**Six-axis robot arm with a three-jaw gripper, for tending lathes**

**Who needs it**
- Machine shops that load heavy turned blanks by hand or hoist. They run the cell themselves and keep it going with their own fitters.

**What it does**
- Picks a blank from a table, puts it in the chuck and takes the finished part out.
- Blanks are 250 to 275 mm in diameter and weigh up to 25 kg.

**Targets**
- Payload at the tool flange: 50 kg including the gripper, with its centre of mass up to 150 mm in front of the flange.
- Reach: 2,061 mm from the upright axis to the wrist centre.
- Machines stand all round the arm, so it must turn through a full circle.
- Speed: at least 160°/s on the three main axes and 220°/s on the three wrist axes.
- Returns to a taught point within 0.1 mm.
- Mass with gripper: 700 kg at most.
- Volume: 1,500 a year.

**Fits and surroundings**
- Bolted to a concrete floor. The base takes no more than 520 mm by 800 mm, measured over its sockets with the plugs out.
- Tool flange to ISO 9409-1-80-6-M8.
- Coolant mist and chips: IP54.
- Compressed air at 6 bar is available. The control cabinet stands apart and is not part of this brief.

**When things go wrong**
- A blank must not fall if the air fails.
- If the control fails at full speed, the arm must stop at the end of its travel, and only parts that a fitter can change on site may suffer.

**Upkeep**
- Any motor can be changed with the arm standing in its cell.
- Positions survive a power cut and routine service.
- Each axis can be set back to zero without measuring equipment.
- Grease can be renewed from outside.

---

**What 50 kg at full stretch asks**

The hardest static case is the whole arm level and straight. I put the shoulder 145 mm in front of the upright axis, make the lower arm 870 mm long, and set the forearm 210 mm above the elbow with 1,025 mm to the wrist centre. Stretched, that is 145 + 870 + √(210² + 1,025²) = 2,061 mm.

With estimated link masses of 133, 73, 25 and 9 kg, the shoulder holds (133 × 0.4 + 73 × 0.95 + 25 × 1.6 + 9 × 2.0 + 50 × 2.24) × 9.81 = 2,870 N m. The elbow needs about 1,010 N m by the same sum. Bend and roll each need about 170 N m with the load square to their axis. The swivel carries no weight, but it must turn about 540 kg m² at full stretch.

That settles the drives, each a servo motor with a cycloidal reducer, at 85 % efficiency:

- Shoulder: 23.6 N m × 154.3 × 0.85 = 3,090 N m. This is the tightest axis, 8 % over its static load.
- Elbow: 12.7 × 121 × 0.85 = 1,300 N m.
- Roll 235, bend 250 and twist 175 N m, from three like 0.9 kW motors.
- Swivel: 4,900 N m peak, which brings the stretched arm to full speed in about 0.35 s.

Belts or plain gear trains would be cheaper to mend, but they would put their stretch or backlash straight at the joint. A cycloidal unit also brings the joint's main bearings with it. The swivel unit is rated for 8,800 N m of tilting, and the stretched arm gives 3,300.

**Where the motors sit**

The bend and twist motors could stand at the wrist, which would save two long shafts. But 12 kg moved out by 0.9 m costs 106 N m at the shoulder, half of what it has left, and puts the motors in the coolant. So all three wrist motors stand on the rear of the elbow housing. Roll drives a hollow reducer through a spur pair. Bend and twist go through its bore on two concentric shafts to mitre gears at the wrist centre. Twist then crosses the bend axis through three spur gears under a side cover. The price is that the wrist axes move each other a little, which the controller has to take out.

The lower arm can stand beside the wrist motors or under them. Beside them the elbow could fold right over to the rear, but the load would hang to one side and twist the arm. I put it underneath, so the elbow ends at 116° against the lower arm. The arm reaches machines behind it by swivelling.

**Castings and gears at 1,500 a year**

Seven bodies are hollow and carry machined seats on several sides. Weldments would need many fitted plates and stress relief, and die-casting tools are hard to justify for pieces this large and this few. I choose cored sand castings, with 1.5° of draft and 3 mm of stock on machined faces. The base is cast iron, and the turning head and lower arm are ductile iron. From the elbow outward the castings are aluminium A356, because mass there loads the shoulder.

At its narrowest the lower arm is roughly a box of 135 × 172 mm with 8 mm walls. The full 7,700 N m shoulder peak gives about 7,700,000 / 228,000 = 34 MPa there, where even the softest ductile iron bears about 110 in fatigue with a notch, so stiffness and casting set the wall. The forearm is about 124 mm across with walls near 8 mm. The elbow's 3,300 N m peak gives about 44 MPa, where sand-cast A356-T6 bears about 60 in fatigue.

Gears are hobbed or milled from 16MnCr5 and case hardened, with unground flanks. Spur teeth are therefore cut thinner by what the quench and run-out can take. At the swivel that makes 0.28 mm of backlash on a 108.75 mm radius; behind 29 to 1 it is 0.18 mm at full reach. Brackets are laser cut and bent.

**Stopping a full circle**

A fixed lug cannot stop an axis that turns 360°, because the dog's own width uses up some of the circle. So the dog on the turning head throws a pivoted lever on the base from one padded lug to the other, 21° either way. At peak torque the dog presses with 4,900 / 0.229 = 21 kN. The lever, 44 × 30 mm in S355, sees 133 MPa. A crash at 180°/s brings ½ × 540 × 3.14² = 2.7 kJ. The lever is meant to bend over the lug and be replaced with its pad.

Shoulder and elbow have cast dogs on 44 × 26 × 14 mm urethane pads. These suit a slow overrun only.

**Harness and air**

Slip rings for six motors would be one more thing to wear. Instead the harness lies free for about a metre between a clamp in the base and a boot on the head, first in a spiral under the deck and then up a 60 mm tube in the reducer's centre. It winds up with the swivel. The gripper's conduit is fast at the elbow and at the gripper, and slides through two swivelling holders at the wrist.

The gripper is a bought air unit with 5,000 N. Its fingers close on 244 to 284 mm. At a friction of 0.15 it holds 750 N. A 25 kg blank weighs 245 N, which leaves about 20 m/s² for acceleration. If the air fails, a check valve shuts the closing side, and a spring gives 1,700 N. A pressure switch stops the cycle.

**Putting it together and keeping it going**

The swivel reducer goes into the head and the head onto the base; then come shoulder, lower arm and elbow. The shafts and forearm follow, and the wrist body is fitted with its gears on a bench and drawn on against the shaft spring. The swing housing and the last two reducers go on after it. Pilots and diamond pins locate the reducer joints. Each motor comes out from outside with its pinion, once the guard or harness fittings in its way are off. Its brake comes out with it, so the arm must be propped first. Every axis has two 6 mm holes that line up at zero for one pin gauge; those of the twist are reached with the gripper off. Each encoder battery has a spare socket, so the new pack goes in before the old one leaves. Seven grease chambers have two plugs each.

**Check against the brief**

The changes asked for in this list are not yet in the model that follows, and all of them hold up its release.

- Payload 50 kg: not shown yet. The shoulder's 8 % at full stretch is thin and rests on estimated masses, which have to be worked out from the model; if they use it up, the shoulder needs a stronger motor.
- Reach 2,061 mm: met.
- Full circle: met, ±180°.
- Speed: met without load by gearing and motor speed, at 180, 178 and 178°/s, then 250, 250 and 360°/s. The main motors run at 3,590 to 4,580 rpm there and give less than rated torque. Lifting the stretched arm at 160°/s takes 2,870 × 2.79 / 0.85 = 9.4 kW from the shoulder's 3.7 kW motor, so whether its short-time torque reaches that has to be worked out; if it doesn't, the shoulder needs a stronger motor. Full-load cycles are to be tested. So is 160°/s with a blank at full stretch, which pulls with 2.79² × 2.4 = 19 m/s² where the grip leaves about 20; if it slips, the fingers need more friction.
- Return within 0.1 mm: to be tested. Taught points must be approached from one side, because swivel backlash alone is 0.18 mm. If that isn't enough, the swivel gears have to be ground.
- Mass: met, 590 kg with gripper against 700.
- Base: met, 455 × 704 mm over the sockets. Eight M20 anchors fasten it. With the arm over one corner, the shoulder's peak torque pulls on the two anchors of the opposite corner with 7,700 / 0.5 = 15 kN in all; the pull of a crash has to be worked out.
- Tool flange: met, six M8 and an 8 mm dowel hole on an 80 mm circle.
- IP54: to be tested. Lip seals close the joints and a foam gasket the connector plate.
- Blank diameter and mass: met at rest; the gripper weighs about 20 kg, which leaves 30. Held at the finger tips, a 25 kg blank puts the common centre of mass about 165 mm in front of the flange, but 45 kg there load the arm less than 50 kg at 150 mm. At full stretch and full swivel speed the blank pulls outward with 3.14² × 2.4 = 24 m/s², so the grip in fast moves is to be tested. It leaves only about 20, so the controller has yet to be set to limit speed and acceleration by reach while a blank is held, which keeps full speed for the arm drawn in.
- Air failure: to be tested while the check valve holds its pressure. On the spring alone it is missed: 0.15 × 1,700 = 255 N against 245 leaves almost nothing in mid-stroke, and on a 250 mm blank the spring eases to about 1,450 N, which holds 218 N. The gripper needs a closing spring that holds twice the blank's weight there, 2 × 245 / 0.15 = 3,270 N; whether the air still opens the jaws against it has to be worked out.
- Overrun at full speed: swivel to be tested; shoulder and elbow missed, since a lug may break; the three wrist axes missed too, since they have no hard stops. Shoulder and elbow need screwed-on crush blocks that yield before their lugs break, and the wrist axes need hard stops with parts that can be replaced, which holds roll and twist to under one turn in all instead of the two they have now. The sizes of blocks and stops have to be worked out from the full-speed energy with the motors still driving, and they may cost the other axes some travel.
- Motors, zero setting, position memory and grease: met, with the arm propped for a motor change. A sign on the shoulder motor's guard, and one on the harness tray by the elbow and wrist motors, tell the fitter to prop the arm or hang it from a hoist before he loosens a screw.

Two more weak spots are mine. The elbow cannot fold to the rear. The 30 mm conduit makes a loop of about 40 mm radius at the wrist, which is tight for its life. It needs a wider bow or a slimmer conduit, and then a flexing test, before release.

design.py (build123d, millimetres) builds the pieces and their assembly, and ends with product, the parts list, where each made piece names the folder of its shop programs. Its other words: bodies: what moves as one, the first standing still; joins: how the copies of a body hold; joints: a tree, each at 0 in the pose drawn; stops: copies that meet at the end of a range; couples: gears, screws, belts and cables; followers: pushed along until they touch; springs: their two ends; cables: drawn only; order: each copy with the way it comes from, and how far; show: about six seconds of the product at work; stands: false if it is held, hung or bolted down; mounted: what a wall, door or bench holds; pushed: stays until it is moved on; yearly: how many are made in a year; spec: the ratings, loads, sizes and flows of such a product; drives: what moves each axis; tools: tool points with their payload. Part 1 of 5:

FILE: design.py
"""Six-axis handling robot, 50 kg payload and 2061 reach, with a three-jaw gripper for tending lathes.

Each link is drawn with x to the robot's right, y forward and z up, the lower arm upright and the forearm level.
Round pieces are drawn about z.
"""

import math
from bisect import bisect
from functools import cache
from itertools import accumulate
from typing import NamedTuple

from build123d import *


# ---------------------------------------------------------------- axes

SHOULDER_Y, SHOULDER_Z = 145, 540
ARM_LENGTH, ELBOW_RISE, FOREARM_REACH, FLANGE_REACH = 870, 210, 1025, 175
POSE = {"swivel": -90, "shoulder": -28, "elbow": 4, "roll": 0, "bend": -122, "twist": -19}
RANGE = {"swivel": (-180, 180), "shoulder": (-90, 135), "elbow": (-80, 116), "roll": (-360, 360), "bend": (-125, 125), "twist": (-360, 360)}

# ---------------------------------------------------------------- shop standards

STOCK, DRAFT = 3, 1.5  # machining stock and draft of the castings
LEAD_IN, EDGE = 0.8, 0.5  # chamfers of bored seats and of turned edges
PLAY, PRESS = 0.04, 0.01  # off a spigot; on a bearing's journal
SEAT_ROOM = 1  # between the floor of a bore and a spigot or a floating bearing
PITCH = {3: 0.5, 4: 0.7, 5: 0.8, 6: 1, 8: 1.25, 10: 1.5, 12: 1.75, 16: 2}
CLEAR = {3: 3.4, 4: 4.5, 5: 5.5, 6: 6.6, 8: 9, 10: 11, 12: 13.5, 16: 17.5}
CAP_HEAD = {3: (5.5, 2.5), 4: (7, 3), 5: (8.5, 4), 6: (10, 5), 8: (13, 6), 10: (16, 8), 12: (18, 10), 16: (24, 14)}  # ISO 4762: head, key
COUNTERBORE = {5: 10, 6: 11, 8: 14, 10: 18, 12: 20}
R1_8, R1_4, R3_8 = 9.728, 13.157, 16.662  # pipe threads, ISO 7 and 228
PITCH.update({R1_8: 0.907, R1_4: 1.337, R3_8: 1.337})
PLUG = {R1_8: ("R1/8", 8, 5), R1_4: ("R1/4", 10, 7), R3_8: ("R3/8", 10, 8)}  # DIN 906: name, length, key
KEY = {12: (4, 1.8), 15: (5, 2.3), 16: (5, 2.3), 24: (8, 3.3)}  # DIN 6885 by shaft: width, depth in the hub
DRILL_POINT, JIG_POINT = 140, 118  # of carbide drills, and of those on the drill press
BACKLASH = 0.02  # modules off the teeth of each gear and spline
QUENCH_GROWTH, RUN_OUT = 0.001, 0.06  # of the pitch radius; ovality and pilot play of each gear
SOCKET_PLAY = {True: 0.12, False: 0.03}  # on the tooth spaces of a spline socket, in a quenched piece and in a soft one
AXES = {"+x": (1, 0, 0), "-x": (-1, 0, 0), "+y": (0, 1, 0), "-y": (0, -1, 0), "+z": (0, 0, 1), "-z": (0, 0, -1)}
FLIP = Rot(180, 0, 0)
FROM_BELOW = (Align.CENTER, Align.CENTER, Align.MIN)


def on(axis, x=0, y=0, z=0):
    """A frame at x, y, z whose z points along the axis."""
    return Location(Plane((x, y, z), x_dir=(0, 1, 0) if "x" in axis else (1, 0, 0), z_dir=AXES[axis]))


def up(z):
    return Pos(0, 0, z)


def spin(angle):
    return Rot(0, 0, angle)


def polar(r, angle):
    return r * math.cos(math.radians(angle)), r * math.sin(math.radians(angle))


def ring(d, count, start=0):
    return tuple(polar(d / 2, start + 360 * k / count) for k in range(count))


def groups(*rows):
    """Three like groups of holes; a row is a circle's diameter, a count and the angle between holes."""
    return tuple(polar(d / 2, a + step * (k - (n - 1) / 2)) for a in (0, 120, 240) for d, n, step in rows for k in range(n))


def pairs(d, apart):
    """Two pairs of holes above the middle and two below."""
    return tuple(polar(d / 2, a + side * apart / 2) for a in (60, 120, 240, 300) for side in (-1, 1))


def grid(w, h):
    return tuple(sorted({(x * w / 2, y * h / 2) for x in (-1, 1) for y in (-1, 1)}))


def oblong(x0, x1, y0, y1, r):
    return (x0, y0, r), (x1, y0, r), (x1, y1, r), (x0, y1, r)


CENTRE = ((0, 0),)


class Seat(NamedTuple):
    """A round machined face, cleared to the height over, with bores (diameter, depth) below it or a spigot on it."""
    at: Location
    face: float
    bores: tuple = ()
    over: float = 2 * STOCK
    spigot: float = 0


class Flat(NamedTuple):
    """A milled oblong, cleared to the height over; with a corner radius it is a pocket."""
    at: Location
    w: float
    h: float
    over: float = 2 * STOCK
    r: float = 0


class Holes(NamedTuple):
    """Like holes below a plane; sink is a counterbore that comes down to the plane from the height over."""
    at: Location
    spots: tuple
    d: float
    depth: float
    size: float = 0
    thread: float = 0
    sink: float = 0
    over: float = 0
    reamed: bool = False
    point: float = DRILL_POINT


class Groove(NamedTuple):
    """A circlip groove in a bore, from the plane upward."""
    at: Location
    bore: float
    d: float
    w: float


def tapped(at, spots, size, thread):
    core = round(size - PITCH[size] + 0.01, 1)
    return Holes(at, spots, core if core < 13 else round(2 * core) / 2, thread + math.ceil(2 * PITCH[size]), size, thread)


def passing(at, spots, size, depth, sunk=0):
    return Holes(at, spots, CLEAR[size], depth + 1.5, size, sink=COUNTERBORE[size] if sunk else 0, over=sunk)


def pinned(at, d, spots=CENTRE):
    """Reamed holes for one half of a dowel that is twice as long as thick."""
    return Holes(at, spots, d, d + 1.5, reamed=True)


ZERO_D = 6
# A joint that a pilot or a dowel centres is clocked by a diamond pin, whose two lands leave 0.12 each way along the line between the two
DIAMOND_LAND, DIAMOND_FLANK = 1 / 6, 30  # the land's share of the diameter; degrees


def zero_hole(at, depth=6, point=JIG_POINT):
    """At an axis's zero a pin gauge passes through such a hole in one link into its fellow, in line with it, in the other."""
    return Holes(at, CENTRE, ZERO_D, depth, reamed=True, point=point)


def radial(r, angle, z=0):
    """A frame that looks outward from a round about z."""
    return spin(angle) * on("+x", r, 0, z)


class Turned(NamedTuple):
    """Outside and inside as corners (diameter, z) with z rising; grooves and inner recesses as (diameter, from, to)."""
    outside: tuple
    inside: tuple = ()
    grooves: tuple = ()
    recesses: tuple = ()


def stepped(z, *steps, bore=False, edge=EDGE):
    """The corners of a stepped shaft or bore from z on; a step is (diameter, its end). Standing edges are chamfered."""
    way, corners = -1 if bore else 1, []
    for k, (d, end) in enumerate(steps):
        before = min(edge, way * (d - steps[k - 1][0]) / 4) if k else edge
        after = min(edge, way * (d - steps[k + 1][0]) / 4) if k + 1 < len(steps) else edge
        corners += [(d - way * 2 * before, z), (d, z + before)] if before > 0 else [(d, z)]
        corners += [(d, end - after), (d - way * 2 * after, end)] if after > 0 else [(d, end)]
        z = end
    return tuple(corners)


def bored(z, *steps, edge=EDGE):
    return stepped(z, *steps, bore=True, edge=edge)


class Teeth(NamedTuple):
    """Involute teeth of 20 degrees between two heights, one of them on +x."""
    module: float
    count: int
    z0: float
    z1: float
    quenched: bool = True

    @property
    def thinning(self):
        """What comes off each tooth: its backlash, and the allowance for a quench after the last cut."""
        radial_error = (QUENCH_GROWTH * self.module * self.count / 2 + RUN_OUT) * self.quenched
        return round(BACKLASH * self.module + 2 * math.tan(math.radians(20)) * radial_error, 2)

    @property
    def tip(self):
        return self.module * (self.count + 2)

    @property
    def root(self):
        return self.module * (self.count - 2.5)


def centres(a, b):
    return a.module * (a.count + b.count) / 2


def meshed(gear, mate, mate_angle, direction):
    """The angle at which a gear meshes when it lies in that direction from its mate."""
    return direction + 180 + 180 / gear.count - (mate_angle - direction) * mate.count / gear.count


class Flap(NamedTuple):
    """A flange bent up (1) or down (-1) from the edge a to b, which has the plate on its left. Its outline lies along and away from that edge."""
    a: tuple
    b: tuple
    way: int
    outline: tuple
    holes: tuple = ()
    windows: tuple = ()


class Sheet(NamedTuple):
    """A plate on z = 0 with corners (x, y, radius) and holes (x, y, diameter)."""
    t: float
    outline: tuple
    holes: tuple = ()
    windows: tuple = ()
    flaps: tuple = ()
    taps: tuple = ()

    @property
    def radius(self):
        """The inside radius of its bends."""
        return self.t if self.t < 6 else self.t + 2


def punched(spots, d):
    return tuple((x, y, d) for x, y in spots)


# ---------------------------------------------------------------- motors and reducers


class Motor(NamedTuple):
    """An AC servo motor with its IEC 60072 flange face on z = 0 and its keyed shaft toward +z."""
    name: str
    flange: float
    plate: float
    pilot: float
    circle: float
    screw: int
    shaft: int
    shoulder: float
    reach: float
    end_screw: int
    frame: float
    brake: float
    length: float
    plug: float
    kg: float

    @property
    def spots(self):
        return ring(self.circle, 4, 45)

    @property
    def width(self):
        return round(0.92 * self.flange)

    @property
    def tie_bolt(self):
        return round(0.6 * self.screw)

    @property
    def tie_spots(self):
        """Four bright bolts, one beside each corner, draw the brake onto the frame."""
        x, y = self.width / 2 - self.tie_bolt, self.spots[0][0] - 1.2 * self.screw - self.tie_bolt
        return ring(2 * math.hypot(x, y), 4, math.degrees(math.atan2(y, x)))


SWIVEL_MOTOR = Motor("AC servo motor 200 V 3 kW, 19 N m at 1500 rpm, peak 48 N m and 4000 rpm", 150, 16, 130, 165, 10, 24, 10, 55, 8, 115, 175, 203, 134, 18)
SHOULDER_MOTOR = SWIVEL_MOTOR._replace(name="AC servo motor 200 V 3.7 kW, 23.6 N m at 1500 rpm, peak 59 N m and 5000 rpm", frame=118, brake=166, length=194, plug=90, kg=18.5)
ELBOW_MOTOR = SWIVEL_MOTOR._replace(name="AC servo motor 200 V 2 kW, 12.7 N m at 1500 rpm, peak 33 N m and 4000 rpm", frame=105, brake=156, length=184, plug=77, kg=16)
WRIST_MOTOR = Motor("AC servo motor 200 V 0.9 kW, 3.2 N m at 2700 rpm, peak 9 N m and 4500 rpm", 100, 12, 95, 115, 6, 16, 8, 38, 5, 98, 152, 180, 70, 6)
MOTOR_PILOT, BRAKE_FLANGE, TIE_BOLT_L = 5, 8, 25


class Reducer(NamedTuple):
    """A cycloidal reducer with its carrier's face on z = 0 and its body toward -z; lengths are depths below that face."""
    name: str
    flange: float
    body: float
    carrier: float
    length: float
    case: tuple
    rim: tuple
    case_spots: tuple
    case_screw: int
    carrier_spots: tuple
    carrier_screw: int
    bore: float
    kg: float
    seal: tuple
    dowel: int
    case_dowel: tuple
    carrier_dowel: tuple


# Reducer sizes and ratios
SWIVEL_GEAR = Reducer("sealed hollow cycloidal reducer 347, 29 to 1, 1960 N m, tilting 8800 N m", 347, 290, 250, 105, (8, 95), (50, 72), ring(320, 24), 12, groups((200, 3, 22)), 16, 97, 50,
                      seal=(274, 12), dowel=10, case_dowel=polar(160, 97.5), carrier_dowel=polar(100, 60))
SHOULDER_GEAR = Reducer("sealed two-stage cycloidal reducer 295, 154.3 to 1, 3700 N m, tilting 7000 N m", 295, 245, 215, 116, (8, 110), (62, 82), ring(270, 16), 12, groups((184, 4, 15), (138, 2, 19)), 12, 44, 35,
                        seal=(235, 12), dowel=10, case_dowel=polar(135, 11.25), carrier_dowel=(52, 0))
ELBOW_GEAR = Reducer("sealed two-stage cycloidal reducer 238, 121 to 1, 1600 N m, tilting 3900 N m", 238, 195, 170, 80, (8, 76), (32, 47), ring(217, 16), 10, groups((148, 5, 12.5), (116, 2, 16)), 8, 44, 16,
                     seal=(186, 10), dowel=8, case_dowel=polar(108.5, 11.25), carrier_dowel=(44, 0))
ROLL_GEAR = Reducer("sealed hollow cycloidal reducer 180, 35 to 1, 265 N m, tilting 1800 N m", 180, 146, 126, 62, (6, 58), (32, 44), ring(163, 8, 22.5), 8, ring(82, 6), 10, 49, 7.5,
                    seal=(138, 5), dowel=8, case_dowel=(81.5, 0), carrier_dowel=(0, 41))
BEND_GEAR = Reducer("sealed cycloidal reducer 152, 41 to 1, 410 N m, tilting 1600 N m", 152, 122, 106, 56, (5, 48), (27, 39), ring(138, 12, 15), 6, ring(76, 12, 180)[1:], 8, 25, 5,
                    seal=(116, 4), dowel=8, case_dowel=(69, 0), carrier_dowel=(-44, 0))  # the dowel stands over the neck's bore, where no thread has room
TWIST_GEAR = Reducer("sealed cycloidal reducer 128, 41 to 1, 245 N m, tilting 780 N m", 128, 104, 90, 46, (5, 38), (20, 32), pairs(116, 30), 6, pairs(74, 20), 6, 25, 3,
                     seal=(99, 5), dowel=6, case_dowel=(58, 0), carrier_dowel=(-37, 0))
SWIVEL_PLAIN_SPOTS = ring(320, 12, 7.5)  # plain holes between the tapped ones of the swivel reducer's flange


def carrier_pin(gear, at):
    """The dowel hole of the link that is screwed to the carrier of a reducer at that frame."""
    x, y = gear.carrier_dowel
    return pinned(at * FLIP, gear.dowel, ((x, -y),))


def case_pin(gear, at):
    """The same for the link that holds its pin housing, which only the bend reducer takes on the carrier's side."""
    return pinned(at * (up(-gear.rim[0]) * FLIP if gear is BEND_GEAR else up(-gear.rim[1])), gear.dowel, (gear.case_dowel,))


class Stage(NamedTuple):
    """The inside of a reducer: eccentrics orbit two lobed discs in a ring of pins. With a sun and planets, the eccentrics are on three crankshafts."""
    discs: tuple
    pins: int
    pin_circle: float
    pin: float
    throw: float
    eccentric: float
    post_circle: float
    post: float
    bearing: float
    sun: Teeth = None
    planet: Teeth = None
    posts: int = 6


CRANK_ANGLES, DISC_GAPS = (60, 180, 300), (0.3, 0.1)  # a disc to the middle, and to the carrier
CRANK_NECK = 1.2  # between the two eccentrics
STAGES = {SWIVEL_GEAR: Stage((46, 82), 30, 240, 12, 2.5, 112, 172, 28, 12),
          SHOULDER_GEAR: Stage((48, 90), 40, 208, 9, 1.8, 38, 108.75, 34.2, 12, Teeth(1.25, 18, 118, 132), Teeth(1.25, 69, -15, -3, quenched=False)),
          ELBOW_GEAR: Stage((34, 62), 40, 164, 7, 1.4, 30, 90, 27, 12, Teeth(1.25, 18, 81, 95), Teeth(1.25, 54, -15, -3, quenched=False)),
          ROLL_GEAR: Stage((23, 47), 36, 122, 5, 1.1, 56, 84, 14, 11),
          BEND_GEAR: Stage((18, 36), 42, 108, 4, 0.8, 34, 76, 13, 8, posts=12),
          TWIST_GEAR: Stage((19, 31), 42, 88, 3.5, 0.65, 32, 56, 11, 6)}

BEARINGS = {"6902": (15, 28, 7), "6903": (17, 30, 7), "69/32": (32, 52, 10), "6808": (40, 52, 7), "6908": (40, 62, 12), "6816": (80, 100, 10)}  # ISO 15
SEALED = ("6902", "6903")  # their rubbing seals close the way between the two wrist shafts, and clearance C3 to ISO 5753 allows for a press fit on both rings
TUBE_SEAL, HUB_SEAL, WRIST_SEAL = (70, 90, 10), (32, 47, 7), (40, 62, 7)  # DIN 3760
LIP_BITE = 0.5  # a free lip lies so far inside its shaft

# ---------------------------------------------------------------- end stops and harness fittings

# About a degree past either end of its range, a cast dog of each main axis bears on a urethane pad that is screwed to a cast lug
BUFFER_L, BUFFER_W, BUFFER_H = ARM_BUFFER = (44, 26, 14)
SWIVEL_BUFFER, BUFFER_BACK, BUFFER_SPOTS = (70, 30, 14), 3, grid(22, 0)
DOG_W, LUG_W, OVERRUN = 32, 30, 1


def lugs(axis, r, ends, striker=DOG_W, width=LUG_W):
    """Frame and side of the two lugs between which a dog at the radius r swings about the frame's z; ends are its least and greatest angle."""
    return tuple((axis * spin(angle) * Pos(r, side * (striker / 2 + BUFFER_H + EDGE + width / 2)), side) for side, angle in zip((-1, 1), ends))


def dog_ends(axis, angle):
    return angle - RANGE[axis][1] - OVERRUN, angle - RANGE[axis][0] + OVERRUN


def buffer_holes(lug, side, down=BUFFER_W / 2, turned=0, width=LUG_W):
    """The threads in the drafted face that a lug turns to its dog, so far below the lug's top."""
    return tapped(lug * Pos(0, -side * width / 2) * Rot(side * (90 - DRAFT), 0, 0) * Pos(0, -side * down) * spin(turned), BUFFER_SPOTS, 5, 13)


HARNESS_D, CONDUIT_D, LEADS_D, CLAMP_FOOT, CLIP_T = 48, 30, 17, 6, 2
HARNESS_CLAMP, CONDUIT_CLAMP = (HARNESS_D, 72, 4), (CONDUIT_D, 76, 6)  # cable, span and size of the screws
HARNESS_CLAMP_SPOTS, CONDUIT_CLAMP_SPOTS = grid(HARNESS_CLAMP[1], 0), grid(CONDUIT_CLAMP[1], 0)
TIE_W, TIE_T, TIE_BACK = 4.8, 1.3, HARNESS_D / 2 + 6  # from the middle of the harness to the back of its bracket

# ---------------------------------------------------------------- base

FOOT, FOOT_H, BARREL_D, BARREL_H = 455, 30, 432, 180
DECK_UNDER, DECK_Z, DECK_PILOT, DECK_T, WELL_D = 82, 112, 6, 24, 380
BOX_W, BOX_H, BOX_END, BOX_WALL, BOX_MOUTH = 250, 168, -430, 12, (202, 120, 10)
CABLE_WAY_W, CABLE_WAY_H = 120, 64
GASKET_W, GASKET_T, GASKET_SEAT = 6, 3, 2  # the plate squeezes the foam by a third
ANCHORS, PALLET_SPOTS = grid(385, 320) + grid(320, 385), grid(424, 240)  # for M20 and M8
TUBE_D, TUBE_BORE, TUBE_FLANGE, TUBE_TOP = 70, 60, 8, 288
TUBE_SPOTS = ring(84, 4, 45)
PANEL_AT = on("-y", 0, BOX_END, BOX_H / 2)
PANEL_SPOTS = grid(224, 146) + grid(0, 146)
GASKET_REBATE = Flat(PANEL_AT * up(-GASKET_SEAT), BOX_MOUTH[0] + 2 * GASKET_W, BOX_MOUTH[1] + 2 * GASKET_W, GASKET_SEAT, BOX_MOUTH[2] + GASKET_W)
BASE_POST_AT, POST_SPOTS = on("-y", 0, -BARREL_D / 2, 98), grid(24, 0)  # takes the harness's pull and twist off the inlet
BASE_POST_HOLES = tapped(BASE_POST_AT, POST_SPOTS, 6, 13)
SWIVEL_AT = on("-z", z=DECK_Z)
SWIVEL_CARRIER_HOLES = passing(on("-z", z=DECK_UNDER), SWIVEL_GEAR.carrier_spots, 16, DECK_Z - DECK_UNDER)
# Between this clamp and the boot on the head the harness lies free for over a metre, in a spiral on a pan, which winds and unwinds with the swivel
BASE_CLAMP_AT = on("-z", -120, -20, DECK_UNDER)
PAN_D, PAN_Z, PAN_SPOTS = 434, 8, ring(418, 6)
PAN_AT, HARNESS_PAN = on("-z", z=PAN_Z), Sheet(2, oblong(-PAN_D / 2, PAN_D / 2, -PAN_D / 2, PAN_D / 2, PAN_D / 2), punched(PAN_SPOTS, CLEAR[5]) + punched(ring(386, 6, 30), 6))
LEVER_AT, LEVER_L, LEVER_W, LEVER_T, LEVER_EYE, LEVER_SWING = Pos(0, -385, BARREL_H + 4) * spin(90), 179, 44, 30, 28, 21
PIVOT_D, PIVOT_SEAT, PIVOT_SUNK, PIVOT_TOP = 30, 32, 34, LEVER_T + 0.2
LEVER_SIDE = ((-LEVER_EYE, LEVER_EYE, 24), (18, LEVER_EYE, 12), (30, LEVER_W / 2, 12), (LEVER_L, LEVER_W / 2, 4))
LEVER_OUTLINE = (*((x, -y, r) for x, y, r in LEVER_SIDE), *LEVER_SIDE[::-1])
LEVER_CUTS = {"pivot bore": Seat(up(LEVER_T), 0, ((PIVOT_D, LEVER_T + 1),))}
PIVOT_PIN, PIVOT_THREAD = Turned(stepped(-PIVOT_SUNK, (PIVOT_SEAT + 4 * PRESS, -0.5), (PIVOT_D - 2 * PLAY, PIVOT_TOP), edge=1)), tapped(up(PIVOT_TOP), CENTRE, 8, 15)
SWIVEL_LUG_R, SWIVEL_LUG_W = 71, 48
SWIVEL_LUGS = lugs(LEVER_AT * up(LEVER_T), SWIVEL_LUG_R, (-LEVER_SWING, LEVER_SWING), LEVER_W, SWIVEL_LUG_W)
SWIVEL_BUFFERS = tuple(buffer_holes(*lug, LEVER_T / 2, width=SWIVEL_LUG_W) for lug in SWIVEL_LUGS)
SWIVEL_ZERO_R, SWIVEL_ZERO_L = 203, 26  # from a notch in the head's plate the gauge passes its dog, into a pad on the barrel's rim
# Grease goes in through the deck and the swivel reducer's carrier, and comes out on top of the head
GREASE_WAY_R, BASE_PORT = 100, (radial(BARREL_D / 2 - 2.5, 180, DECK_Z - DECK_T / 2), R1_4)
BASE_CUTS = {
    "mounting face": Flat(on("-z", 0, (BOX_END + FOOT / 2) / 2), FOOT + 20, FOOT / 2 - BOX_END + 30),
    "underside of the deck": Seat(on("-z", z=DECK_UNDER), 240),
    "cable tube screws": tapped(on("-z", z=DECK_UNDER), TUBE_SPOTS, 6, 15),
    "reducer pilot and tube bore": Seat(on("+z", z=DECK_Z + DECK_PILOT), 300, ((SWIVEL_GEAR.carrier, DECK_PILOT), (TUBE_D, 38))),
    "carrier screws": SWIVEL_CARRIER_HOLES,
    "anchor holes": Holes(on("+z", z=FOOT_H - 2), ANCHORS, 22, FOOT_H, sink=40, over=4),
    "pallet screws": passing(on("-z"), PALLET_SPOTS, 8, FOOT_H),
    "locating holes": Holes(on("-z"), ((196, 196), (-196, -196)), 12, 20, reamed=True),
    "connector face": Flat(PANEL_AT, BOX_W + 20, BOX_H + 20, 10),
    "gasket rebate": GASKET_REBATE,
    "connector plate screws": tapped(PANEL_AT, PANEL_SPOTS, 6, 16),
    "carrier dowel": carrier_pin(SWIVEL_GEAR, SWIVEL_AT),
    "grease way": Holes(up(DECK_Z), ((-GREASE_WAY_R, 0),), 8, DECK_T / 2),
    "harness clamp seat": Flat(BASE_CLAMP_AT, 108, 44, r=10.5),
    "harness clamp screws": tapped(BASE_CLAMP_AT, HARNESS_CLAMP_SPOTS, HARNESS_CLAMP[2], 12),
    "weep notch": Flat(on("-z", 50, BARREL_D / 2 + 2, 3), 16, 48, r=7.5),
    "stop lever seat": Seat(LEVER_AT, 84, ((PIVOT_SEAT, PIVOT_SUNK),)),
    "zero hole": zero_hole(Pos(0, SWIVEL_ZERO_R, BARREL_H + 2), 10, DRILL_POINT),
    "pan recess": Seat(on("-z"), 0, ((PAN_D + 2, PAN_Z),)),
    "pan screws": tapped(PAN_AT, PAN_SPOTS, 5, 12),
}
WELL_DRAINS = tuple(Holes(radial(BARREL_D / 2 - 3, angle, DECK_Z + 5), CENTRE, 12, 32, point=JIG_POINT) for angle in (20, 75, 160))
BASE_JIG = (BASE_POST_HOLES, *SWIVEL_BUFFERS, *WELL_DRAINS, tapped(BASE_PORT[0], CENTRE, R1_4, 14)._replace(depth=BARREL_D / 2 - 2 - GREASE_WAY_R, point=JIG_POINT))
CABLE_TUBE = Turned(stepped(-TUBE_FLANGE, (98, 0), (TUBE_D - PLAY, TUBE_TOP - DECK_UNDER), edge=1), stepped(-TUBE_FLANGE, (TUBE_BORE, TUBE_TOP - DECK_UNDER), bore=True, edge=1.5))
TUBE_HOLES = passing(on("-z", z=-TUBE_FLANGE), TUBE_SPOTS, 6, TUBE_FLANGE)

# Connector plate with what it carries
INLETS, INLET_SIZE, INLET_SPOTS = ((-82, 0), (-18, 0)), (43, 116), grid(32, 103)  # size 16 B heavy-duty housings, four modules each
INLET_LEVER_W = 57  # over the locking levers and their pegs
AIR_AT, AIR_D, EARTH_AT = (27, -15), 20, (30, -48)
BOARD_AT, BOARD_SIZE, BOARD_T, BOARD_SPOTS, STANDOFF = (50, 27), (96, 56), 1.6, grid(86, 46), 10
SUPPLY_SOCKET, ENCODER_SOCKETS = (-40, 0), tuple((x, 17) for x in range(-30, 31, 12))
# Each pack has two sockets: the new pack goes into the free one before the old one is pulled.
BATTERY_SOCKETS, SPARE_SOCKETS = (tuple((x + side, -21) for x in (-24, 0, 24)) for side in (-6, 6))
BATTERY_SPOTS, BATTERY_SIZE = ((50, -51), (70, -51), (90, -51)), (18, 42, 28)
BOARD_POSTS = tuple((BOARD_AT[0] + x, BOARD_AT[1] + y) for x, y in BOARD_SPOTS)
INLET_POSTS = tuple((u + x, v + y) for u, v in INLETS for x, y in INLET_SPOTS)
PANEL_T = 4
CONNECTOR_PLATE = Sheet(PANEL_T, oblong(-121, 121, -82, 82, 10), punched((*PANEL_SPOTS, EARTH_AT), CLEAR[6]) + punched((AIR_AT,), 17), tuple(oblong(x - 17.5, x + 17.5, -43, 43, 2) for x, _ in INLETS),
                        taps=(tapped(up(PANEL_T), BOARD_POSTS, 3, 6), tapped(up(PANEL_T), INLET_POSTS + BATTERY_SPOTS, 4, 6)))

# ---------------------------------------------------------------- turning head

SKIRT_Z, SKIRT_D = DECK_Z + SWIVEL_GEAR.rim[1], 430
PLATE_UNDER, PLATE_Z, SWIVEL_PAD_Z = 240, 278, 285
HEAD_PLATE = ((-168, -205, 30), (232, -205, 25), (232, 130, 25), (95, 218, 120), (-110, 218, 100), (-212, 120, 0), (-212, -130, 0))
# The buttress: its side outline (y, z, radius), within a round (radius, z, rounding) about the swivel axis.
BUTTRESS_X, BUTTRESS_WALL = -136, 16
BUTTRESS = ((-148, PLATE_UNDER, 0), (195, PLATE_UNDER, 0), (150, 703, 0), (76, 703, 30), (-114, 545, 130))
BUTTRESS_ROUND = ((0, PLATE_UNDER, 0), (259, PLATE_UNDER, 0), (251, 590, 600), (222, 710, 0), (0, 710, 0))
BUTTRESS_ROOM = ((-124, 296, 12), (150, 296, 12), (150, 400, 12), (60, 425, 60), (14, 500, 60), (16, 629, 12), (-99, 535, 110))
CHEEK_D, CHEEK_OUT = 332, -205
SHOULDER_FACE_X, SHOULDER_MOTOR_X, MOTOR_POCKET_D = -28, -172, 216
CHEEK_X = SHOULDER_FACE_X - SHOULDER_GEAR.rim[1]
CORE_WINDOWS = ((-55, 385, 70), (85, 330, 44))  # y, z and diameter in the buttress's inner wall
SWIVEL_PINION_TEETH, CENTRE_GEAR_TEETH = Teeth(2.5, 20, 24, 48), Teeth(2.5, 87, 0, 17)
SWIVEL_MOTOR_ANGLE = -22
SWIVEL_MOTOR_XY = polar(centres(SWIVEL_PINION_TEETH, CENTRE_GEAR_TEETH), SWIVEL_MOTOR_ANGLE)
CENTRE_GEAR_Z, CENTRE_GEAR_HUB, CENTRE_GEAR_SPOTS = 229, 24, ring(112, 6)
CENTRE_BEARING_Z = CENTRE_GEAR_Z + CENTRE_GEAR_HUB
TUBE_SEAL_Z = CENTRE_BEARING_Z + 22
SHOULDER, SHOULDER_AT = Pos(0, SHOULDER_Y, SHOULDER_Z), on("+x", SHOULDER_FACE_X) * spin(90)
SWIVEL_MOTOR_SEAT = on("+z", *SWIVEL_MOTOR_XY, SWIVEL_PAD_Z)
SHOULDER_MOTOR_SEAT = SHOULDER * on("-x", SHOULDER_MOTOR_X)
# The swivel reducer is screwed from above, and from below where the buttress and the motor stand over it
SWIVEL_CASE_HOLES = passing(on("+z", z=SKIRT_Z + 80), SWIVEL_GEAR.case_spots[1:9] + SWIVEL_GEAR.case_spots[16:21], 12, 80, sunk=16)
SWIVEL_CASE_THREADS = tapped(on("-z", z=SKIRT_Z), tuple((x, -y) for x, y in SWIVEL_PLAIN_SPOTS[:1] + SWIVEL_PLAIN_SPOTS[4:8] + SWIVEL_PLAIN_SPOTS[10:]), 12, 21)
BOOT_AT, BOOT_D, BOOT_H, BOOT_FLANGE, BOOT_SPOTS = up(SWIVEL_PAD_Z), 96, 34, 3, ring(87, 6, 30)
LEAD_CLIPS = tuple(on("+z", -98, y, PLATE_Z) * spin(180) for y in (-20, 175))  # hold the shoulder's two leads under the sweep of the arm's dog
POSTS = (on("+z", -28, -184, PLATE_Z), on("+z", 82, -184, PLATE_Z), on("+z", 196, -158, PLATE_Z) * spin(40))
SHIELD_AT, SHIELD_SPOTS = on("+z", 0, 80, PLATE_Z), grid(50, 0)
PAD_PLATES = (on("-x", -254, 100, 282), on("+x", 240, 85, 258))
PAD_PLATE_SPOTS = grid(36, 0)
HOIST_AT = on("+z", -172, SHOULDER_Y - 10, 732)
GUARD_AT, GUARD_SPOTS = SHOULDER_MOTOR_SEAT * Pos(0, -85), grid(40, 0)
BUTTRESS_BOSSES = (on("-x", -260, 20, 403), on("-x", -260, -30, 302), on("-x", -253, -66, 390), on("-x", -262, 2, 298), on("-x", -255, -62, 304))
SLOPE_PAD_AT = on("+z", -170, 8, 668)
# Four M16 eye bolts to DIN 580, 500 kg each at 45 degrees, stand round the centre of gravity for the lift and are then taken out
EYE_THREADS = tuple(tapped(at, CENTRE, 16, 28) for at in (HOIST_AT, SLOPE_PAD_AT, on("+z", 186, 112, PLATE_Z), on("+z", -112, -180, PLATE_Z)))
MARK_R, MARK_ANGLE, MARK_PAD_W = 184, 120, 28
MARK_PAD_AT = SHOULDER * Rot(MARK_ANGLE - 90, 0, 0) * Pos(-153, 0, MARK_R + 7)
HEAD_PORTS = ((on("+z", 72, 88, PLATE_Z), R3_8), (SHOULDER_MOTOR_SEAT * Pos(92, 0), R3_8))
SWIVEL_DOG_Y, SWIVEL_DOG_SIZE, SWIVEL_DOG_Z, SWIVEL_DOG_TOP = 217, (43, 76), SKIRT_Z + 2, PLATE_UNDER + 12
SHOULDER_DOG_R, SHOULDER_DOG_ANGLE, ELBOW_DOG_R, ELBOW_DOG_ANGLE = 189, -45, 146, 232
SHOULDER_LUGS = lugs(SHOULDER * on("+x", CHEEK_X + 2), SHOULDER_DOG_R, dog_ends("shoulder", SHOULDER_DOG_ANGLE))
SHOULDER_BUFFERS = tuple(buffer_holes(*lug) for lug in SHOULDER_LUGS)
HEAD_CUTS = {
    "swivel reducer, bearing and seal seats": Seat(on("-z", z=SKIRT_Z), SKIRT_D + 10, ((SWIVEL_GEAR.body, 26), (262, CENTRE_BEARING_Z - SKIRT_Z), (100, CENTRE_BEARING_Z + BEARINGS["6816"][2] + SEAT_ROOM - SKIRT_Z), (90, TUBE_SEAL_Z - SKIRT_Z), (74, 104))),
    "swivel motor seat": Seat(SWIVEL_MOTOR_SEAT, 212, ((SWIVEL_MOTOR.pilot, MOTOR_PILOT + 1), (62, 71))),
    "swivel motor screws": tapped(SWIVEL_MOTOR_SEAT, SWIVEL_MOTOR.spots, 10, 18),
    "swivel reducer screws": SWIVEL_CASE_HOLES,
    "swivel reducer threads": SWIVEL_CASE_THREADS,
    "swivel reducer dowel": case_pin(SWIVEL_GEAR, SWIVEL_AT),
    "swivel zero hole": zero_hole(on("-z", 0, SWIVEL_ZERO_R, SWIVEL_DOG_Z), SWIVEL_ZERO_L, DRILL_POINT),
    "boot seat": Seat(BOOT_AT, BOOT_D + 14),
    "boot screws": tapped(BOOT_AT, BOOT_SPOTS, 4, 6.5)._replace(depth=7.5),
    **{f"lead clip {k} screw": tapped(at, CENTRE, 6, 12) for k, at in enumerate(LEAD_CLIPS, 1)},
    "shoulder reducer seat": Seat(SHOULDER * on("+x", CHEEK_X), CHEEK_D + 4, ((SHOULDER_GEAR.body, 30), (222, 37), (60, 66))),
    "shoulder reducer screws": tapped(SHOULDER * on("+x", CHEEK_X), SHOULDER_GEAR.case_spots, 12, 24),
    "shoulder reducer dowel": case_pin(SHOULDER_GEAR, SHOULDER * SHOULDER_AT),
    "shoulder motor seat": Seat(SHOULDER_MOTOR_SEAT, MOTOR_POCKET_D - 4, ((SHOULDER_MOTOR.pilot, MOTOR_PILOT + 1),)),
    "shoulder motor screws": tapped(SHOULDER_MOTOR_SEAT, SHOULDER_MOTOR.spots, 10, 17),
    "motor guard screws": tapped(GUARD_AT, GUARD_SPOTS, 6, 12),
    "harness shield screws": tapped(SHIELD_AT, SHIELD_SPOTS, 6, 12),
    **{f"cable clip thread {k}": tapped(at, CENTRE, 6, 10) for k, at in enumerate(BUTTRESS_BOSSES, 1)},
    **{f"harness post {k} screws": tapped(at, POST_SPOTS, 6, 15) for k, at in enumerate(POSTS, 1)},
    **{f"shipping pad {k}": Flat(at, 76, 80) for k, at in enumerate(PAD_PLATES, 1)},
    **{f"shipping pad {k} screws": tapped(at, PAD_PLATE_SPOTS, 8, 15) for k, at in enumerate(PAD_PLATES, 1)},
    **{f"grease port {k}": tapped(at, CENTRE, size, 14)._replace(depth=28) for k, (at, size) in enumerate(HEAD_PORTS, 1)},
}
GAUGE_WAY = Holes(Pos(0, SWIVEL_ZERO_R, SWIVEL_DOG_TOP), CENTRE, CLEAR[ZERO_D], SWIVEL_DOG_TOP - SWIVEL_DOG_Z - SWIVEL_ZERO_L + 2, point=JIG_POINT)
HEAD_JIG = (*EYE_THREADS, *SHOULDER_BUFFERS, GAUGE_WAY, zero_hole(MARK_PAD_AT * on("-x", -MARK_PAD_W / 2, 0, -7), MARK_PAD_W + 2))
CENTRE_GEAR = Turned(stepped(0, (CENTRE_GEAR_TEETH.tip, CENTRE_GEAR_TEETH.z1), (86, CENTRE_GEAR_HUB)), bored(0, (80 + PLAY, CENTRE_GEAR_HUB)))
CENTRE_GEAR_HOLES = passing(up(CENTRE_GEAR_TEETH.z1), CENTRE_GEAR_SPOTS, 6, CENTRE_GEAR_TEETH.z1)
SWIVEL_PINION = Turned(stepped(0, (42, SWIVEL_PINION_TEETH.z0), (SWIVEL_PINION_TEETH.tip, SWIVEL_PINION_TEETH.z1)), bored(0, (24, SWIVEL_PINION_TEETH.z1)))
INPUT_SOCKET = 50
INPUT_GEARS = {gear: Turned(stepped(0, (38, 58), (s.sun.tip, s.sun.z1)), (*bored(0, (24, INPUT_SOCKET), (9, s.sun.z1))[:3], (9, INPUT_SOCKET), *bored(0, (9, s.sun.z1))[2:]),
                            ((19.5, s.sun.z0 - 14, s.sun.z0),), ((31, INPUT_SOCKET - 5, INPUT_SOCKET - 1),)) for gear, s in STAGES.items() if s.sun}
TIE_PITCH, POST_TIE_H = 22, 37
TIE_SPOTS = grid(TIE_PITCH, TIE_PITCH)
HARNESS_POST = Sheet(5, ((-22, -14, 0), (22, -14, 0), (22, 11, 4), (-22, 11, 4)), punched(POST_SPOTS, CLEAR[6]),
                     flaps=(Flap((-22, -14), (22, -14), 1, ((0, 0, 0), (44, 0, 0), (44, 62, 8), (0, 62, 8)), punched([(22 + x, POST_TIE_H + y) for x, y in TIE_SPOTS], 6)),))
HARNESS_SHIELD = Sheet(5, ((-42, -14, 0), (42, -14, 0), (42, 12, 5), (-42, 12, 5)), punched(SHIELD_SPOTS, CLEAR[6]),
                       flaps=(Flap((-42, -14), (42, -14), 1, ((0, 0, 0), (84, 0, 0), (84, 12, 0), (165, 12, 6), (165, 102, 12), (34, 102, 6), (34, 48, 6), (-40, 48, 6), (-40, 12, 6), (0, 12, 0))),))
PAD_PLATE = Sheet(4, oblong(-31, 31, -17, 17, 4), punched(PAD_PLATE_SPOTS, CLEAR[8]))
# The guard's lip stands 1 over the motor's brake, which bears it when someone leans on it
GUARD_RISE = 16
MOTOR_GUARD = Sheet(3, ((30, -6, 0), (-30, -6, 0), (-30, -74, 0), (-45, -89, 4), (-45, -151, 8), (45, -151, 8), (45, -89, 4), (30, -74, 0)),
                    flaps=(Flap((30, -6), (-30, -6), 1, ((0, 0, 0), (60, 0, 0), (60, 18, 3), (0, 18, 3)), punched([(30 + x, GUARD_RISE - 6) for x, _ in GUARD_SPOTS], CLEAR[6])),
                           Flap((-10, -151), (10, -151), 1, ((0, 0, 0), (20, 0, 0), (20, 31, 3), (0, 31, 3)))))

# ---------------------------------------------------------------- lower arm

ARM_PARTING, ARM_WALL = -15, 8
# Shank rows: height above the shoulder, half depth, left face, right face.
SHANK = tuple((z, -half, half, left, right, 4.6, ARM_PARTING) for z, half, left, right in (
    (20, 140, -70, 56), (110, 124, -96, 92), (190, 113, -100, 112), (270, 107, -97, 116), (400, 99, -91, 114), (510, 92, -86, 102), (590, 88, -68, 93), (665, 86, -44, 91), (760, 90, -33, 84), (860, 102, -25, 56)))
SHANK_ROOM = tuple((z, y0 + ARM_WALL, y1 - ARM_WALL, left + ARM_WALL + 1, right - ARM_WALL, 4.2, -8) for z, y0, y1, left, right, _, _ in SHANK[1:-1])
ELBOW_FACE_X, ARM_PILOT = -8, 5
# Hubs as corners (radius, x, rounding); the skirt of the lower one covers the reducer's screws.
LOWER_HUB = ((0, -106, 0), (160, -106, 3), (163, ARM_PARTING, 0), (160, 20, 60), (144, 98, 10), (0, 98, 0))
LOWER_HUB_ROOM = ((0, -140, 0), (170, -140, 0), (169, -106, 0), (152, -106, 0), (151, -74, 3), (128, -72, 3), (126, -36, 0), (0, -36, 0))
UPPER_HUB = ((0, -26, 0), (120, -26, 2), (121, ARM_PARTING, 0), (118, 62, 12), (0, 62, 0))
UPPER_HUB_ROOM = ((0, -45, 0), (103, -45, 0), (101, -16, 0), (0, -16, 0))
HUB_HOLLOW_R, HUB_HOLLOW_X, HUB_POST_R, HUB_POST = 109, (4, 53), 66, (22, 46)  # the upper hub is cored round a post for each group of screws
HUB_DISH_D, HUB_DISH_X = 214, 24
ARM_GATE_D, ARM_GATE_Z = 40, -164  # what is left of the gate under the hub
HUB_SLOPE_X, HUB_SLOPE = 58, 12  # the lower hub's outer face leans toward the shank
REBATE = ((48, -190, 0), (51, -74, 8), (135, -22, 0), (135, -190, 0))  # x, y: lets the arm lie back over the swivel motor
REBATE_Z = (105, 455)
ARM_WINDOW_AT, CORE_HOLE_D, COVER_SPOTS = on("-x", -62, 0, 545), 56, ring(74, 4)
ARM_BRACKETS, ARM_BRACKET_SPOTS = (on("+x", 122, 22, 262), on("+x", 118, 18, 545)), grid(76, 130)
USER_PADS, USER_PAD_SPOTS = (on("+x", 134, -60, 505), on("+x", 124, -58, 612)), grid(0, 34)
ELBOW_AT = on("+x", ELBOW_FACE_X, 0, ARM_LENGTH) * spin(-90)
SHOULDER_CARRIER_HOLES = passing(SHOULDER_AT * up(40), SHOULDER_GEAR.carrier_spots, 12, 40, sunk=14)
ELBOW_CARRIER_HOLES = passing(ELBOW_AT * up(57), ELBOW_GEAR.carrier_spots, 8, 57, sunk=15)
# Dogs: the middle of the tip and the length along the radius.
DOGS = ((on("+x", -133) * spin(SHOULDER_DOG_ANGLE) * Pos(SHOULDER_DOG_R - 14, 0) * FLIP, BUFFER_L + 28), (on("+x", -88, 0, ARM_LENGTH) * spin(ELBOW_DOG_ANGLE) * Pos(ELBOW_DOG_R + 1, 0) * FLIP, BUFFER_W))
MARK_BOSS_AT, HUB_RIB_R, HUB_RIB_ANGLES = on("-x", -103, *polar(MARK_R, MARK_ANGLE)), 128, (161, 209)
ELBOW_ZERO_AT, EAR_T = on("+x", ARM_PARTING) * spin(36) * Pos(144, 0), 20  # an ear on the upper hub faces a boss on the elbow housing
CORE_PLUG = (60, 10, 1.6)  # DIN 443: diameter, height, wall; one closes the core hole under each harness bracket
CORE_PLUGS = tuple(at * up(-2) for at in ARM_BRACKETS)  # their collars stay clear of the clamps' screws
ARM_PORTS = ((on("+x", HUB_DISH_X - 1), R3_8), (on("+x", 59, 0, ARM_LENGTH + 72), R1_8))
ARM_CUTS = {
    "shoulder pilot": Seat(SHOULDER_AT * FLIP * up(ARM_PILOT), 250, ((SHOULDER_GEAR.carrier, ARM_PILOT), (40, ARM_PILOT + 10))),
    "elbow pilot": Seat(ELBOW_AT * FLIP * up(ARM_PILOT), 200, ((ELBOW_GEAR.carrier, ARM_PILOT), (40, ARM_PILOT + 10))),
    "cover seat": Seat(ARM_WINDOW_AT, 92),
    "cover screws": tapped(ARM_WINDOW_AT, COVER_SPOTS, 5, 10),
    "shoulder carrier screws": SHOULDER_CARRIER_HOLES,
    "elbow carrier screws": ELBOW_CARRIER_HOLES,
    "shoulder carrier dowel": carrier_pin(SHOULDER_GEAR, SHOULDER_AT),
    "elbow carrier dowel": carrier_pin(ELBOW_GEAR, ELBOW_AT),
    "elbow zero hole": zero_hole(up(ARM_LENGTH) * ELBOW_ZERO_AT * FLIP * up(EAR_T / 2), EAR_T + 2, DRILL_POINT),
    **{f"bracket {k} pads": Flat(at * Pos(10, 0), 128, 230) for k, at in enumerate(ARM_BRACKETS, 1)},
    **{f"core plug {k} seat": Seat(at, CORE_PLUG[0] + 20, ((CORE_PLUG[0], CORE_PLUG[1] + 1),)) for k, at in enumerate(CORE_PLUGS, 1)},
    **{f"user pad {k} screws": tapped(at, USER_PAD_SPOTS, 8, 14) for k, at in enumerate(USER_PADS, 1)},
    **{f"bracket {k} screws": tapped(at, ARM_BRACKET_SPOTS, 6, 11) for k, at in enumerate(ARM_BRACKETS, 1)},
    **{f"grease port {k}": tapped(at, CENTRE, size, 14)._replace(depth=depth, sink=sink, over=4) for k, ((at, size), depth, sink) in enumerate(zip(ARM_PORTS, (44, 67.5), (24, 18)), 1)},
}
ARM_JIG = (zero_hole(MARK_BOSS_AT),)
CORE_COVER = Sheet(2, oblong(-44, 44, -44, 44, 44), punched(COVER_SPOTS, CLEAR[5]))
ARM_BRACKET = Sheet(4, oblong(-50, 50, -80, 80, 0), punched(ARM_BRACKET_SPOTS, CLEAR[6]), taps=(tapped(up(4), HARNESS_CLAMP_SPOTS, HARNESS_CLAMP[2], 6),),
                    flaps=(Flap((50, -80), (50, 80), 1, ((0, 0, 0), (160, 0, 0), (160, 44, 8), (0, 44, 8)), punched(((30, 28), (130, 28)), 7)),))

# ---------------------------------------------------------------- elbow housing

ELBOW_CHEEK_X, ELBOW_MOTOR_X, ELBOW_SKIRT = ELBOW_FACE_X - ELBOW_GEAR.rim[1], -115, 27
ELBOW_PARTING = ELBOW_CHEEK_X - 2
ELBOW_RING = ((0, -118, 0), (104, -118, 8), (129, -92, 14), (131, ELBOW_PARTING, 0), (130, ELBOW_CHEEK_X + ELBOW_SKIRT + STOCK, 0), (0, ELBOW_CHEEK_X + ELBOW_SKIRT + STOCK, 0))
GEARBOX_REAR, GEARBOX_FRONT, WEB_LEFT, GEARBOX_LEFT, GEARBOX_RIGHT, GEARBOX_TOP = 175, 297, -165, -120, 124, 338
CHAMBER_REAR, CHAMBER_FRONT = 195, 275
# Side outlines (y, z, radius) at the parting and at the crown.
GEARBOX_FOOT, GEARBOX_CROWN = oblong(167, 305, 96, 343, 14), oblong(176, 284, 122, 320, 14)

WEB_FOOT = ((40, -40, 20), (128, -84, 30), (222, 0, 150), (307, 118, 60), (307, 252, 14), (165, 252, 14), (165, 160, 30), (40, 110, 20))
WEB_CROWN = ((70, -20, 10), (128, -48, 14), (200, 22, 130), (288, 136, 45), (288, 226, 14), (176, 226, 14), (176, 138, 42), (70, 90, 10))
WEB_POCKET = ((128, -12, 10), (180, 30, 40), (226, 98, 10), (112, 98, 10))
CHAMBER = ((-144, -92, 25), (102, -92, 45), (102, 106, 40), (-98, 106, 45), (-98, 14, 12), (-144, 14, 25))  # x, and z about the forearm's axis
# Spur pairs from the three wrist motors to the forearm's axis
WHEELS = {"roll": Teeth(1.5, 80, 0, 12), "bend": Teeth(1.5, 66, 11, 23), "twist": Teeth(1.5, 54, 6, 18)}
PINIONS = {"roll": Teeth(1.5, 32, 67, 81), "bend": Teeth(1.5, 30, 44, 58), "twist": Teeth(1.5, 34, 17, 31)}
WRIST_MOTOR_ANGLE = {"roll": -49, "bend": 32, "twist": -150}
WHEEL_Y = {"roll": 251, "bend": 217, "twist": CHAMBER_REAR}
WRIST_MOTOR_AT = {axis: on("+y", 0, GEARBOX_REAR, ELBOW_RISE) * Pos(*polar(centres(WHEELS[axis], PINIONS[axis]), angle)) for axis, angle in WRIST_MOTOR_ANGLE.items()}
ROLL_FACE_Y = GEARBOX_FRONT + ROLL_GEAR.rim[1]
ROLL_SEAT = on("+y", 0, GEARBOX_FRONT, ELBOW_RISE)
ELBOW_MOTOR_SEAT = on("-x", ELBOW_MOTOR_X) * spin(30)
TRAY_Z, TRAY_FOOT_AT, TRAY_SPOTS = 175, on("-y", -13, GEARBOX_REAR, 150), grid(22, 0)
TRAY_SPACER, TRAY_REAR = (8.4, 16, 22), -119  # bore, outside and length
TRAY_TIES = tuple((x, TRAY_REAR + 26) for x in (-20, -102, -116))
TRAY_POST_AT = on("+z", -80, -15, TRAY_Z)
JUNCTION_AT, JUNCTION_SIZE, JUNCTION_SPOTS = on("-x", WEB_LEFT, 226, 208), (125, 56, 50), grid(64, 0)
# The junction box's glands: the mouth, the holes of the insert, and their diameter.
GLAND_L = 18
JUNCTION_GLANDS = ((on("-x", -JUNCTION_SIZE[0] / 2 - GLAND_L, 0, JUNCTION_SIZE[2] / 2), ring(8, 3), 5),
                   *((on("+y", x, JUNCTION_SIZE[1] / 2 + GLAND_L, JUNCTION_SIZE[2] / 2), CENTRE, d) for x, d in ((-46, 5), (-12, 4), (46, 8))))
TOOL_PLUG_AT, TOOL_PLUG_RISE, TOOL_PLUG_REACH = on("-x", WEB_LEFT, 213, 56) * spin(-90), 44, 62
SIDE_BRACKET_AT, SIDE_BRACKET_SPOTS = on("+x", GEARBOX_RIGHT, 230, 270), grid(56, 56)
TOP_CLAMP_AT, VALVE_AT, VALVE_SPOTS = on("+z", -50, 262, GEARBOX_TOP), on("+z", 10, 205, GEARBOX_TOP), grid(40, 0)
REGULATOR_AT, REGULATOR_SPOTS = on("-x", GEARBOX_LEFT, 232, 276) * spin(180), grid(28, 0)
ELBOW_LUG_X = -89
ELBOW_LUGS = tuple((at * FLIP, -side) for at, side in lugs(on("+x", ELBOW_LUG_X), ELBOW_DOG_R, dog_ends("elbow", ELBOW_DOG_ANGLE)))
ELBOW_BUFFERS = tuple(buffer_holes(*lug, BUFFER_L / 2, 90) for lug in ELBOW_LUGS)
# A horn in the parting carries the roll's zero hole out over the forearm hub
ZERO_BOSS_D, ROLL_ZERO_R, ROLL_ZERO_Z = 22, 108, -12
ROLL_ZERO_ANGLE = -math.degrees(math.acos(ELBOW_PARTING / ROLL_ZERO_R))
ELBOW_ZERO_BOSS = ELBOW_ZERO_AT * up(-EAR_T / 2 - 4)
ELBOW_PORTS = ((ELBOW_MOTOR_SEAT * Pos(0, 86), R3_8), (on("+x", GEARBOX_RIGHT, 230, 165), R3_8), (on("+z", 26, 250, GEARBOX_TOP), R1_8))
ELBOW_CUTS = {
    "elbow reducer seat": Seat(on("+x", ELBOW_CHEEK_X + ELBOW_SKIRT), 266, tuple((d, ELBOW_SKIRT + depth) for d, depth in ((ELBOW_GEAR.flange + 4, 0), (ELBOW_GEAR.body, 31), (180, 36), (60, 64)))),
    "elbow reducer screws": tapped(on("+x", ELBOW_CHEEK_X), ELBOW_GEAR.case_spots, 10, 23),
    "elbow reducer dowel": case_pin(ELBOW_GEAR, up(-ARM_LENGTH) * ELBOW_AT),
    "elbow zero hole": zero_hole(ELBOW_ZERO_BOSS, 10, DRILL_POINT),
    "right pad": Flat(on("+x", GEARBOX_RIGHT, 230, 220), 140, 240),
    "side bracket screws": tapped(SIDE_BRACKET_AT, SIDE_BRACKET_SPOTS, 6, 12),
    "elbow motor seat": Seat(ELBOW_MOTOR_SEAT, 204, ((ELBOW_MOTOR.pilot, MOTOR_PILOT + 1),)),
    "elbow motor screws": tapped(ELBOW_MOTOR_SEAT, ELBOW_MOTOR.spots, 10, 17),
    "left pad": Flat(on("-x", WEB_LEFT, 185, 90), 260, 320),
    "regulator screws": tapped(REGULATOR_AT, REGULATOR_SPOTS, 4, 12),
    "junction box screws": tapped(JUNCTION_AT, JUNCTION_SPOTS, 5, 12),
    "tool plug stud": tapped(TOOL_PLUG_AT, CENTRE, 10, 15),
    "roll reducer seat": Seat(ROLL_SEAT, 186, ((ROLL_GEAR.body, ROLL_GEAR.case[1] - ROLL_GEAR.rim[1] + SEAT_ROOM), (132, 26)), 12),
    "roll reducer screws": tapped(ROLL_SEAT, ROLL_GEAR.case_spots, 8, 21),
    "roll reducer dowel": case_pin(ROLL_GEAR, ROLL_SEAT * up(ROLL_GEAR.rim[1])),
    "shaft bearing seat": Seat(on("+y", 0, CHAMBER_REAR, ELBOW_RISE), 50, ((28, 7), (23, 9))),
    **{f"{axis} motor pad": Flat(at * FLIP, WRIST_MOTOR.flange + 4, WRIST_MOTOR.flange + 4, 12, 7.5) for axis, at in WRIST_MOTOR_AT.items()},
    **{f"{axis} motor seat": Seat(at * FLIP, 0, ((WRIST_MOTOR.pilot, MOTOR_PILOT + 1), (58, 24))) for axis, at in WRIST_MOTOR_AT.items()},
    **{f"{axis} motor screws": tapped(at * FLIP, WRIST_MOTOR.spots, 6, 15) for axis, at in WRIST_MOTOR_AT.items()},
    "tray seat": Flat(TRAY_FOOT_AT * Pos(0, 11), 46, 46, 12, 5.5),
    "tray screws": tapped(TRAY_FOOT_AT, TRAY_SPOTS, 8, 14),
    "tray post": Flat(TRAY_POST_AT * Pos(4, -4), 78, 62, 18),
    "tray post screws": tapped(TRAY_POST_AT, TRAY_SPOTS, 8, 14),
    "top pad": Flat(on("+z", -20, 236, GEARBOX_TOP), 300, 150, 10),
    "conduit clamp screws": tapped(TOP_CLAMP_AT, CONDUIT_CLAMP_SPOTS, 6, 12),
    "valve screws": tapped(VALVE_AT, VALVE_SPOTS, 4, 10),
    **{f"grease port {k}": tapped(at, CENTRE, size, 14)._replace(depth=32) for k, (at, size) in enumerate(ELBOW_PORTS, 1)},
}
ELBOW_JIG = (*ELBOW_BUFFERS, zero_hole(ROLL_SEAT * radial(ROLL_ZERO_R + ZERO_BOSS_D / 2, ROLL_ZERO_ANGLE, ROLL_GEAR.rim[1] + ROLL_ZERO_Z), ZERO_BOSS_D + 2))
TRAY_POSTS = punched([(TRAY_POST_AT.position.X + x, TRAY_POST_AT.position.Y) for x, _ in TRAY_SPOTS], CLEAR[8])
TRAY = Sheet(6, ((-128, TRAY_REAR, 0), (36, TRAY_REAR, 0), (36, -100, 10), (7, -40, 10), (7, GEARBOX_REAR - 14, 0), (-33, GEARBOX_REAR - 14, 0), (-33, 92, 10), (-128, 92, 10)),
             TRAY_POSTS + punched([(x, y + side) for x, y in TRAY_TIES for _, side in grid(0, TIE_PITCH)], 6),
             flaps=(Flap((-128, TRAY_REAR), (36, TRAY_REAR), 1, ((0, 0, 0), (164, 0, 0), (164, 1, 0), (200, 1, 6), (214, -19, 6), (228, -68, 6), (260, -58, 6), (228, 8, 10), (189, 36, 10), (28, 36, 10), (0, 8, 0))),
                    Flap((7, GEARBOX_REAR - 14), (-33, GEARBOX_REAR - 14), -1, ((0, 0, 0), (40, 0, 0), (40, 28, 6), (0, 28, 6)), punched([(20 + x, 17) for x, _ in TRAY_SPOTS], CLEAR[8]))))
TRAY_COVER_OUTLINE = ((-165, 12, 0), (-165, -28, 0), (-135, -58, 0), (-44, -58, 0), (-44, 12, 4))


def skirt(a, b, height):
    """A plain flange that hangs from the edge between two corners, and stops 2 short of each."""
    a, b = Vector(a[:2]), Vector(b[:2])
    relief = (b - a).normalized() * 2
    return Flap(tuple(a + relief)[:2], tuple(b - relief)[:2], -1, oblong(0, (b - a).length - 4, 0, height, 0))


TRAY_COVER = Sheet(2, TRAY_COVER_OUTLINE, TRAY_POSTS, flaps=tuple(skirt(a, b, TRAY_SPACER[2] - 3) for a, b in zip(TRAY_COVER_OUTLINE, TRAY_COVER_OUTLINE[1:4])))
SIDE_BRACKET = Sheet(6, ((-272, -68, 0), (-215, -68, 10), (-170, -48, 20), (42, -48, 8), (42, 48, 8), (-266, 48, 0), (-266, 42, 0), (-272, 42, 0)), punched(SIDE_BRACKET_SPOTS, CLEAR[6]),
                     (oblong(-255, -150, -26, 24, 8),),
                     flaps=(Flap((-272, 42), (-272, -68), -1, ((0, 0, 0), (110, 0, 0), (110, 83, 6), (22, 83, 6), (0, 61, 6)), windows=(((18, 14, 5), (84, 14, 5), (84, 65, 5), (28, 65, 5), (18, 55, 5)),)),
                            Flap((-170, 48), (-266, 48), -1, ((0, 0, 0), (96, 0, 0), (96, 29, 5), (0, 29, 5)))))

# ---------------------------------------------------------------- forearm and its shafts

HUB_T, FOREARM_ROOT_D, FOREARM_D, FOREARM_PILOT, WRIST_PILOT = 21, 168, 126, 110, 84
WRIST_BACK = 142  # from the wrist centre to the forearm's end
FOREARM_Y = ROLL_FACE_Y + HUB_T
FOREARM_L = FOREARM_REACH - WRIST_BACK - FOREARM_Y
FOREARM_SKIN = ((FOREARM_ROOT_D / 2, 18), (74, 60), (66, 120), (63, 200), (62, 330), (62, 440), (FOREARM_D / 2, FOREARM_L + 2 * STOCK))
FOREARM_ROOM = ((0, -40, 0), (52, -40, 0), (52, 90, 200), (55, 200, 200), (54, FOREARM_L - 70, 20), (38, FOREARM_L - 30, 10), (38, FOREARM_L + 40, 0), (0, FOREARM_L + 40, 0))
ROOT_FLANGE, SCALLOP_R, SCALLOP_W, SCALLOP_L = 16, 64.5, 60, 150
ROOT_SPOTS = tuple(polar(74, a + side) for a in range(0, 360, 90) for side in (-11, 11))
WRIST_SPOTS = tuple(polar(53, a + side) for a in (90, 270) for side in (-15, 15))
# The hub holds the bend shaft's bearing just clear of the reducer's carrier, and behind it the seal that keeps the grease out of the forearm
HUB_BEARING_Z, HUB_SEAL_Z, ROOT_DOWEL, WRIST_DOWEL = 0.3, 18, polar(70, 45), (53, 0)
FOREARM_HUB = Turned(stepped(-20, (FOREARM_ROOT_D, HUB_T), (FOREARM_PILOT - 4 * PLAY, HUB_T + 5)),
                     bored(-20, (150, -4), (ROLL_GEAR.carrier, 0), (BEARINGS["69/32"][1] - 2 * PRESS, HUB_BEARING_Z + BEARINGS["69/32"][2]), (HUB_SEAL[1], HUB_SEAL_Z), (40, HUB_T), (100, HUB_T + 5)))
HUB_HOLES = passing(up(HUB_T), ROLL_GEAR.carrier_spots, 10, HUB_T)
HUB_CUTS = {"carrier screws": HUB_HOLES, "forearm screws": tapped(up(HUB_T), ROOT_SPOTS, 8, 19.5)._replace(depth=21.5), "forearm dowel": pinned(up(HUB_T), 8, (ROOT_DOWEL,)),
            "carrier dowel": carrier_pin(ROLL_GEAR, Location()), "zero hole": zero_hole(radial(FOREARM_ROOT_D / 2, ROLL_ZERO_ANGLE, ROLL_ZERO_Z), 5.5)}
FOREARM_CUTS = {
    "root face and pilot": Seat(on("-z"), FOREARM_ROOT_D + 10, ((FOREARM_PILOT, 6),)),
    "root screws": passing(on("-z"), ROOT_SPOTS, 8, ROOT_FLANGE),
    "wrist face and pilot": Seat(up(FOREARM_L), FOREARM_D + 10, ((WRIST_PILOT, 6),)),
    "wrist screws": tapped(up(FOREARM_L), WRIST_SPOTS, 10, 27),
    "root dowel": pinned(on("-z", *ROOT_DOWEL), 8),
    "wrist dowel": pinned(up(FOREARM_L), 8, (WRIST_DOWEL,)),
    **{f"screw pocket {k + 1}": Flat(spin(90 * k) * on("+x", SCALLOP_R, 0, ROOT_FLANGE + SCALLOP_L / 2), SCALLOP_W, SCALLOP_L, 20, 7.5) for k in range(4)},
}
# Shafts, splines and wheels
SHAFT_Y, TUBE_Y = 188, 225
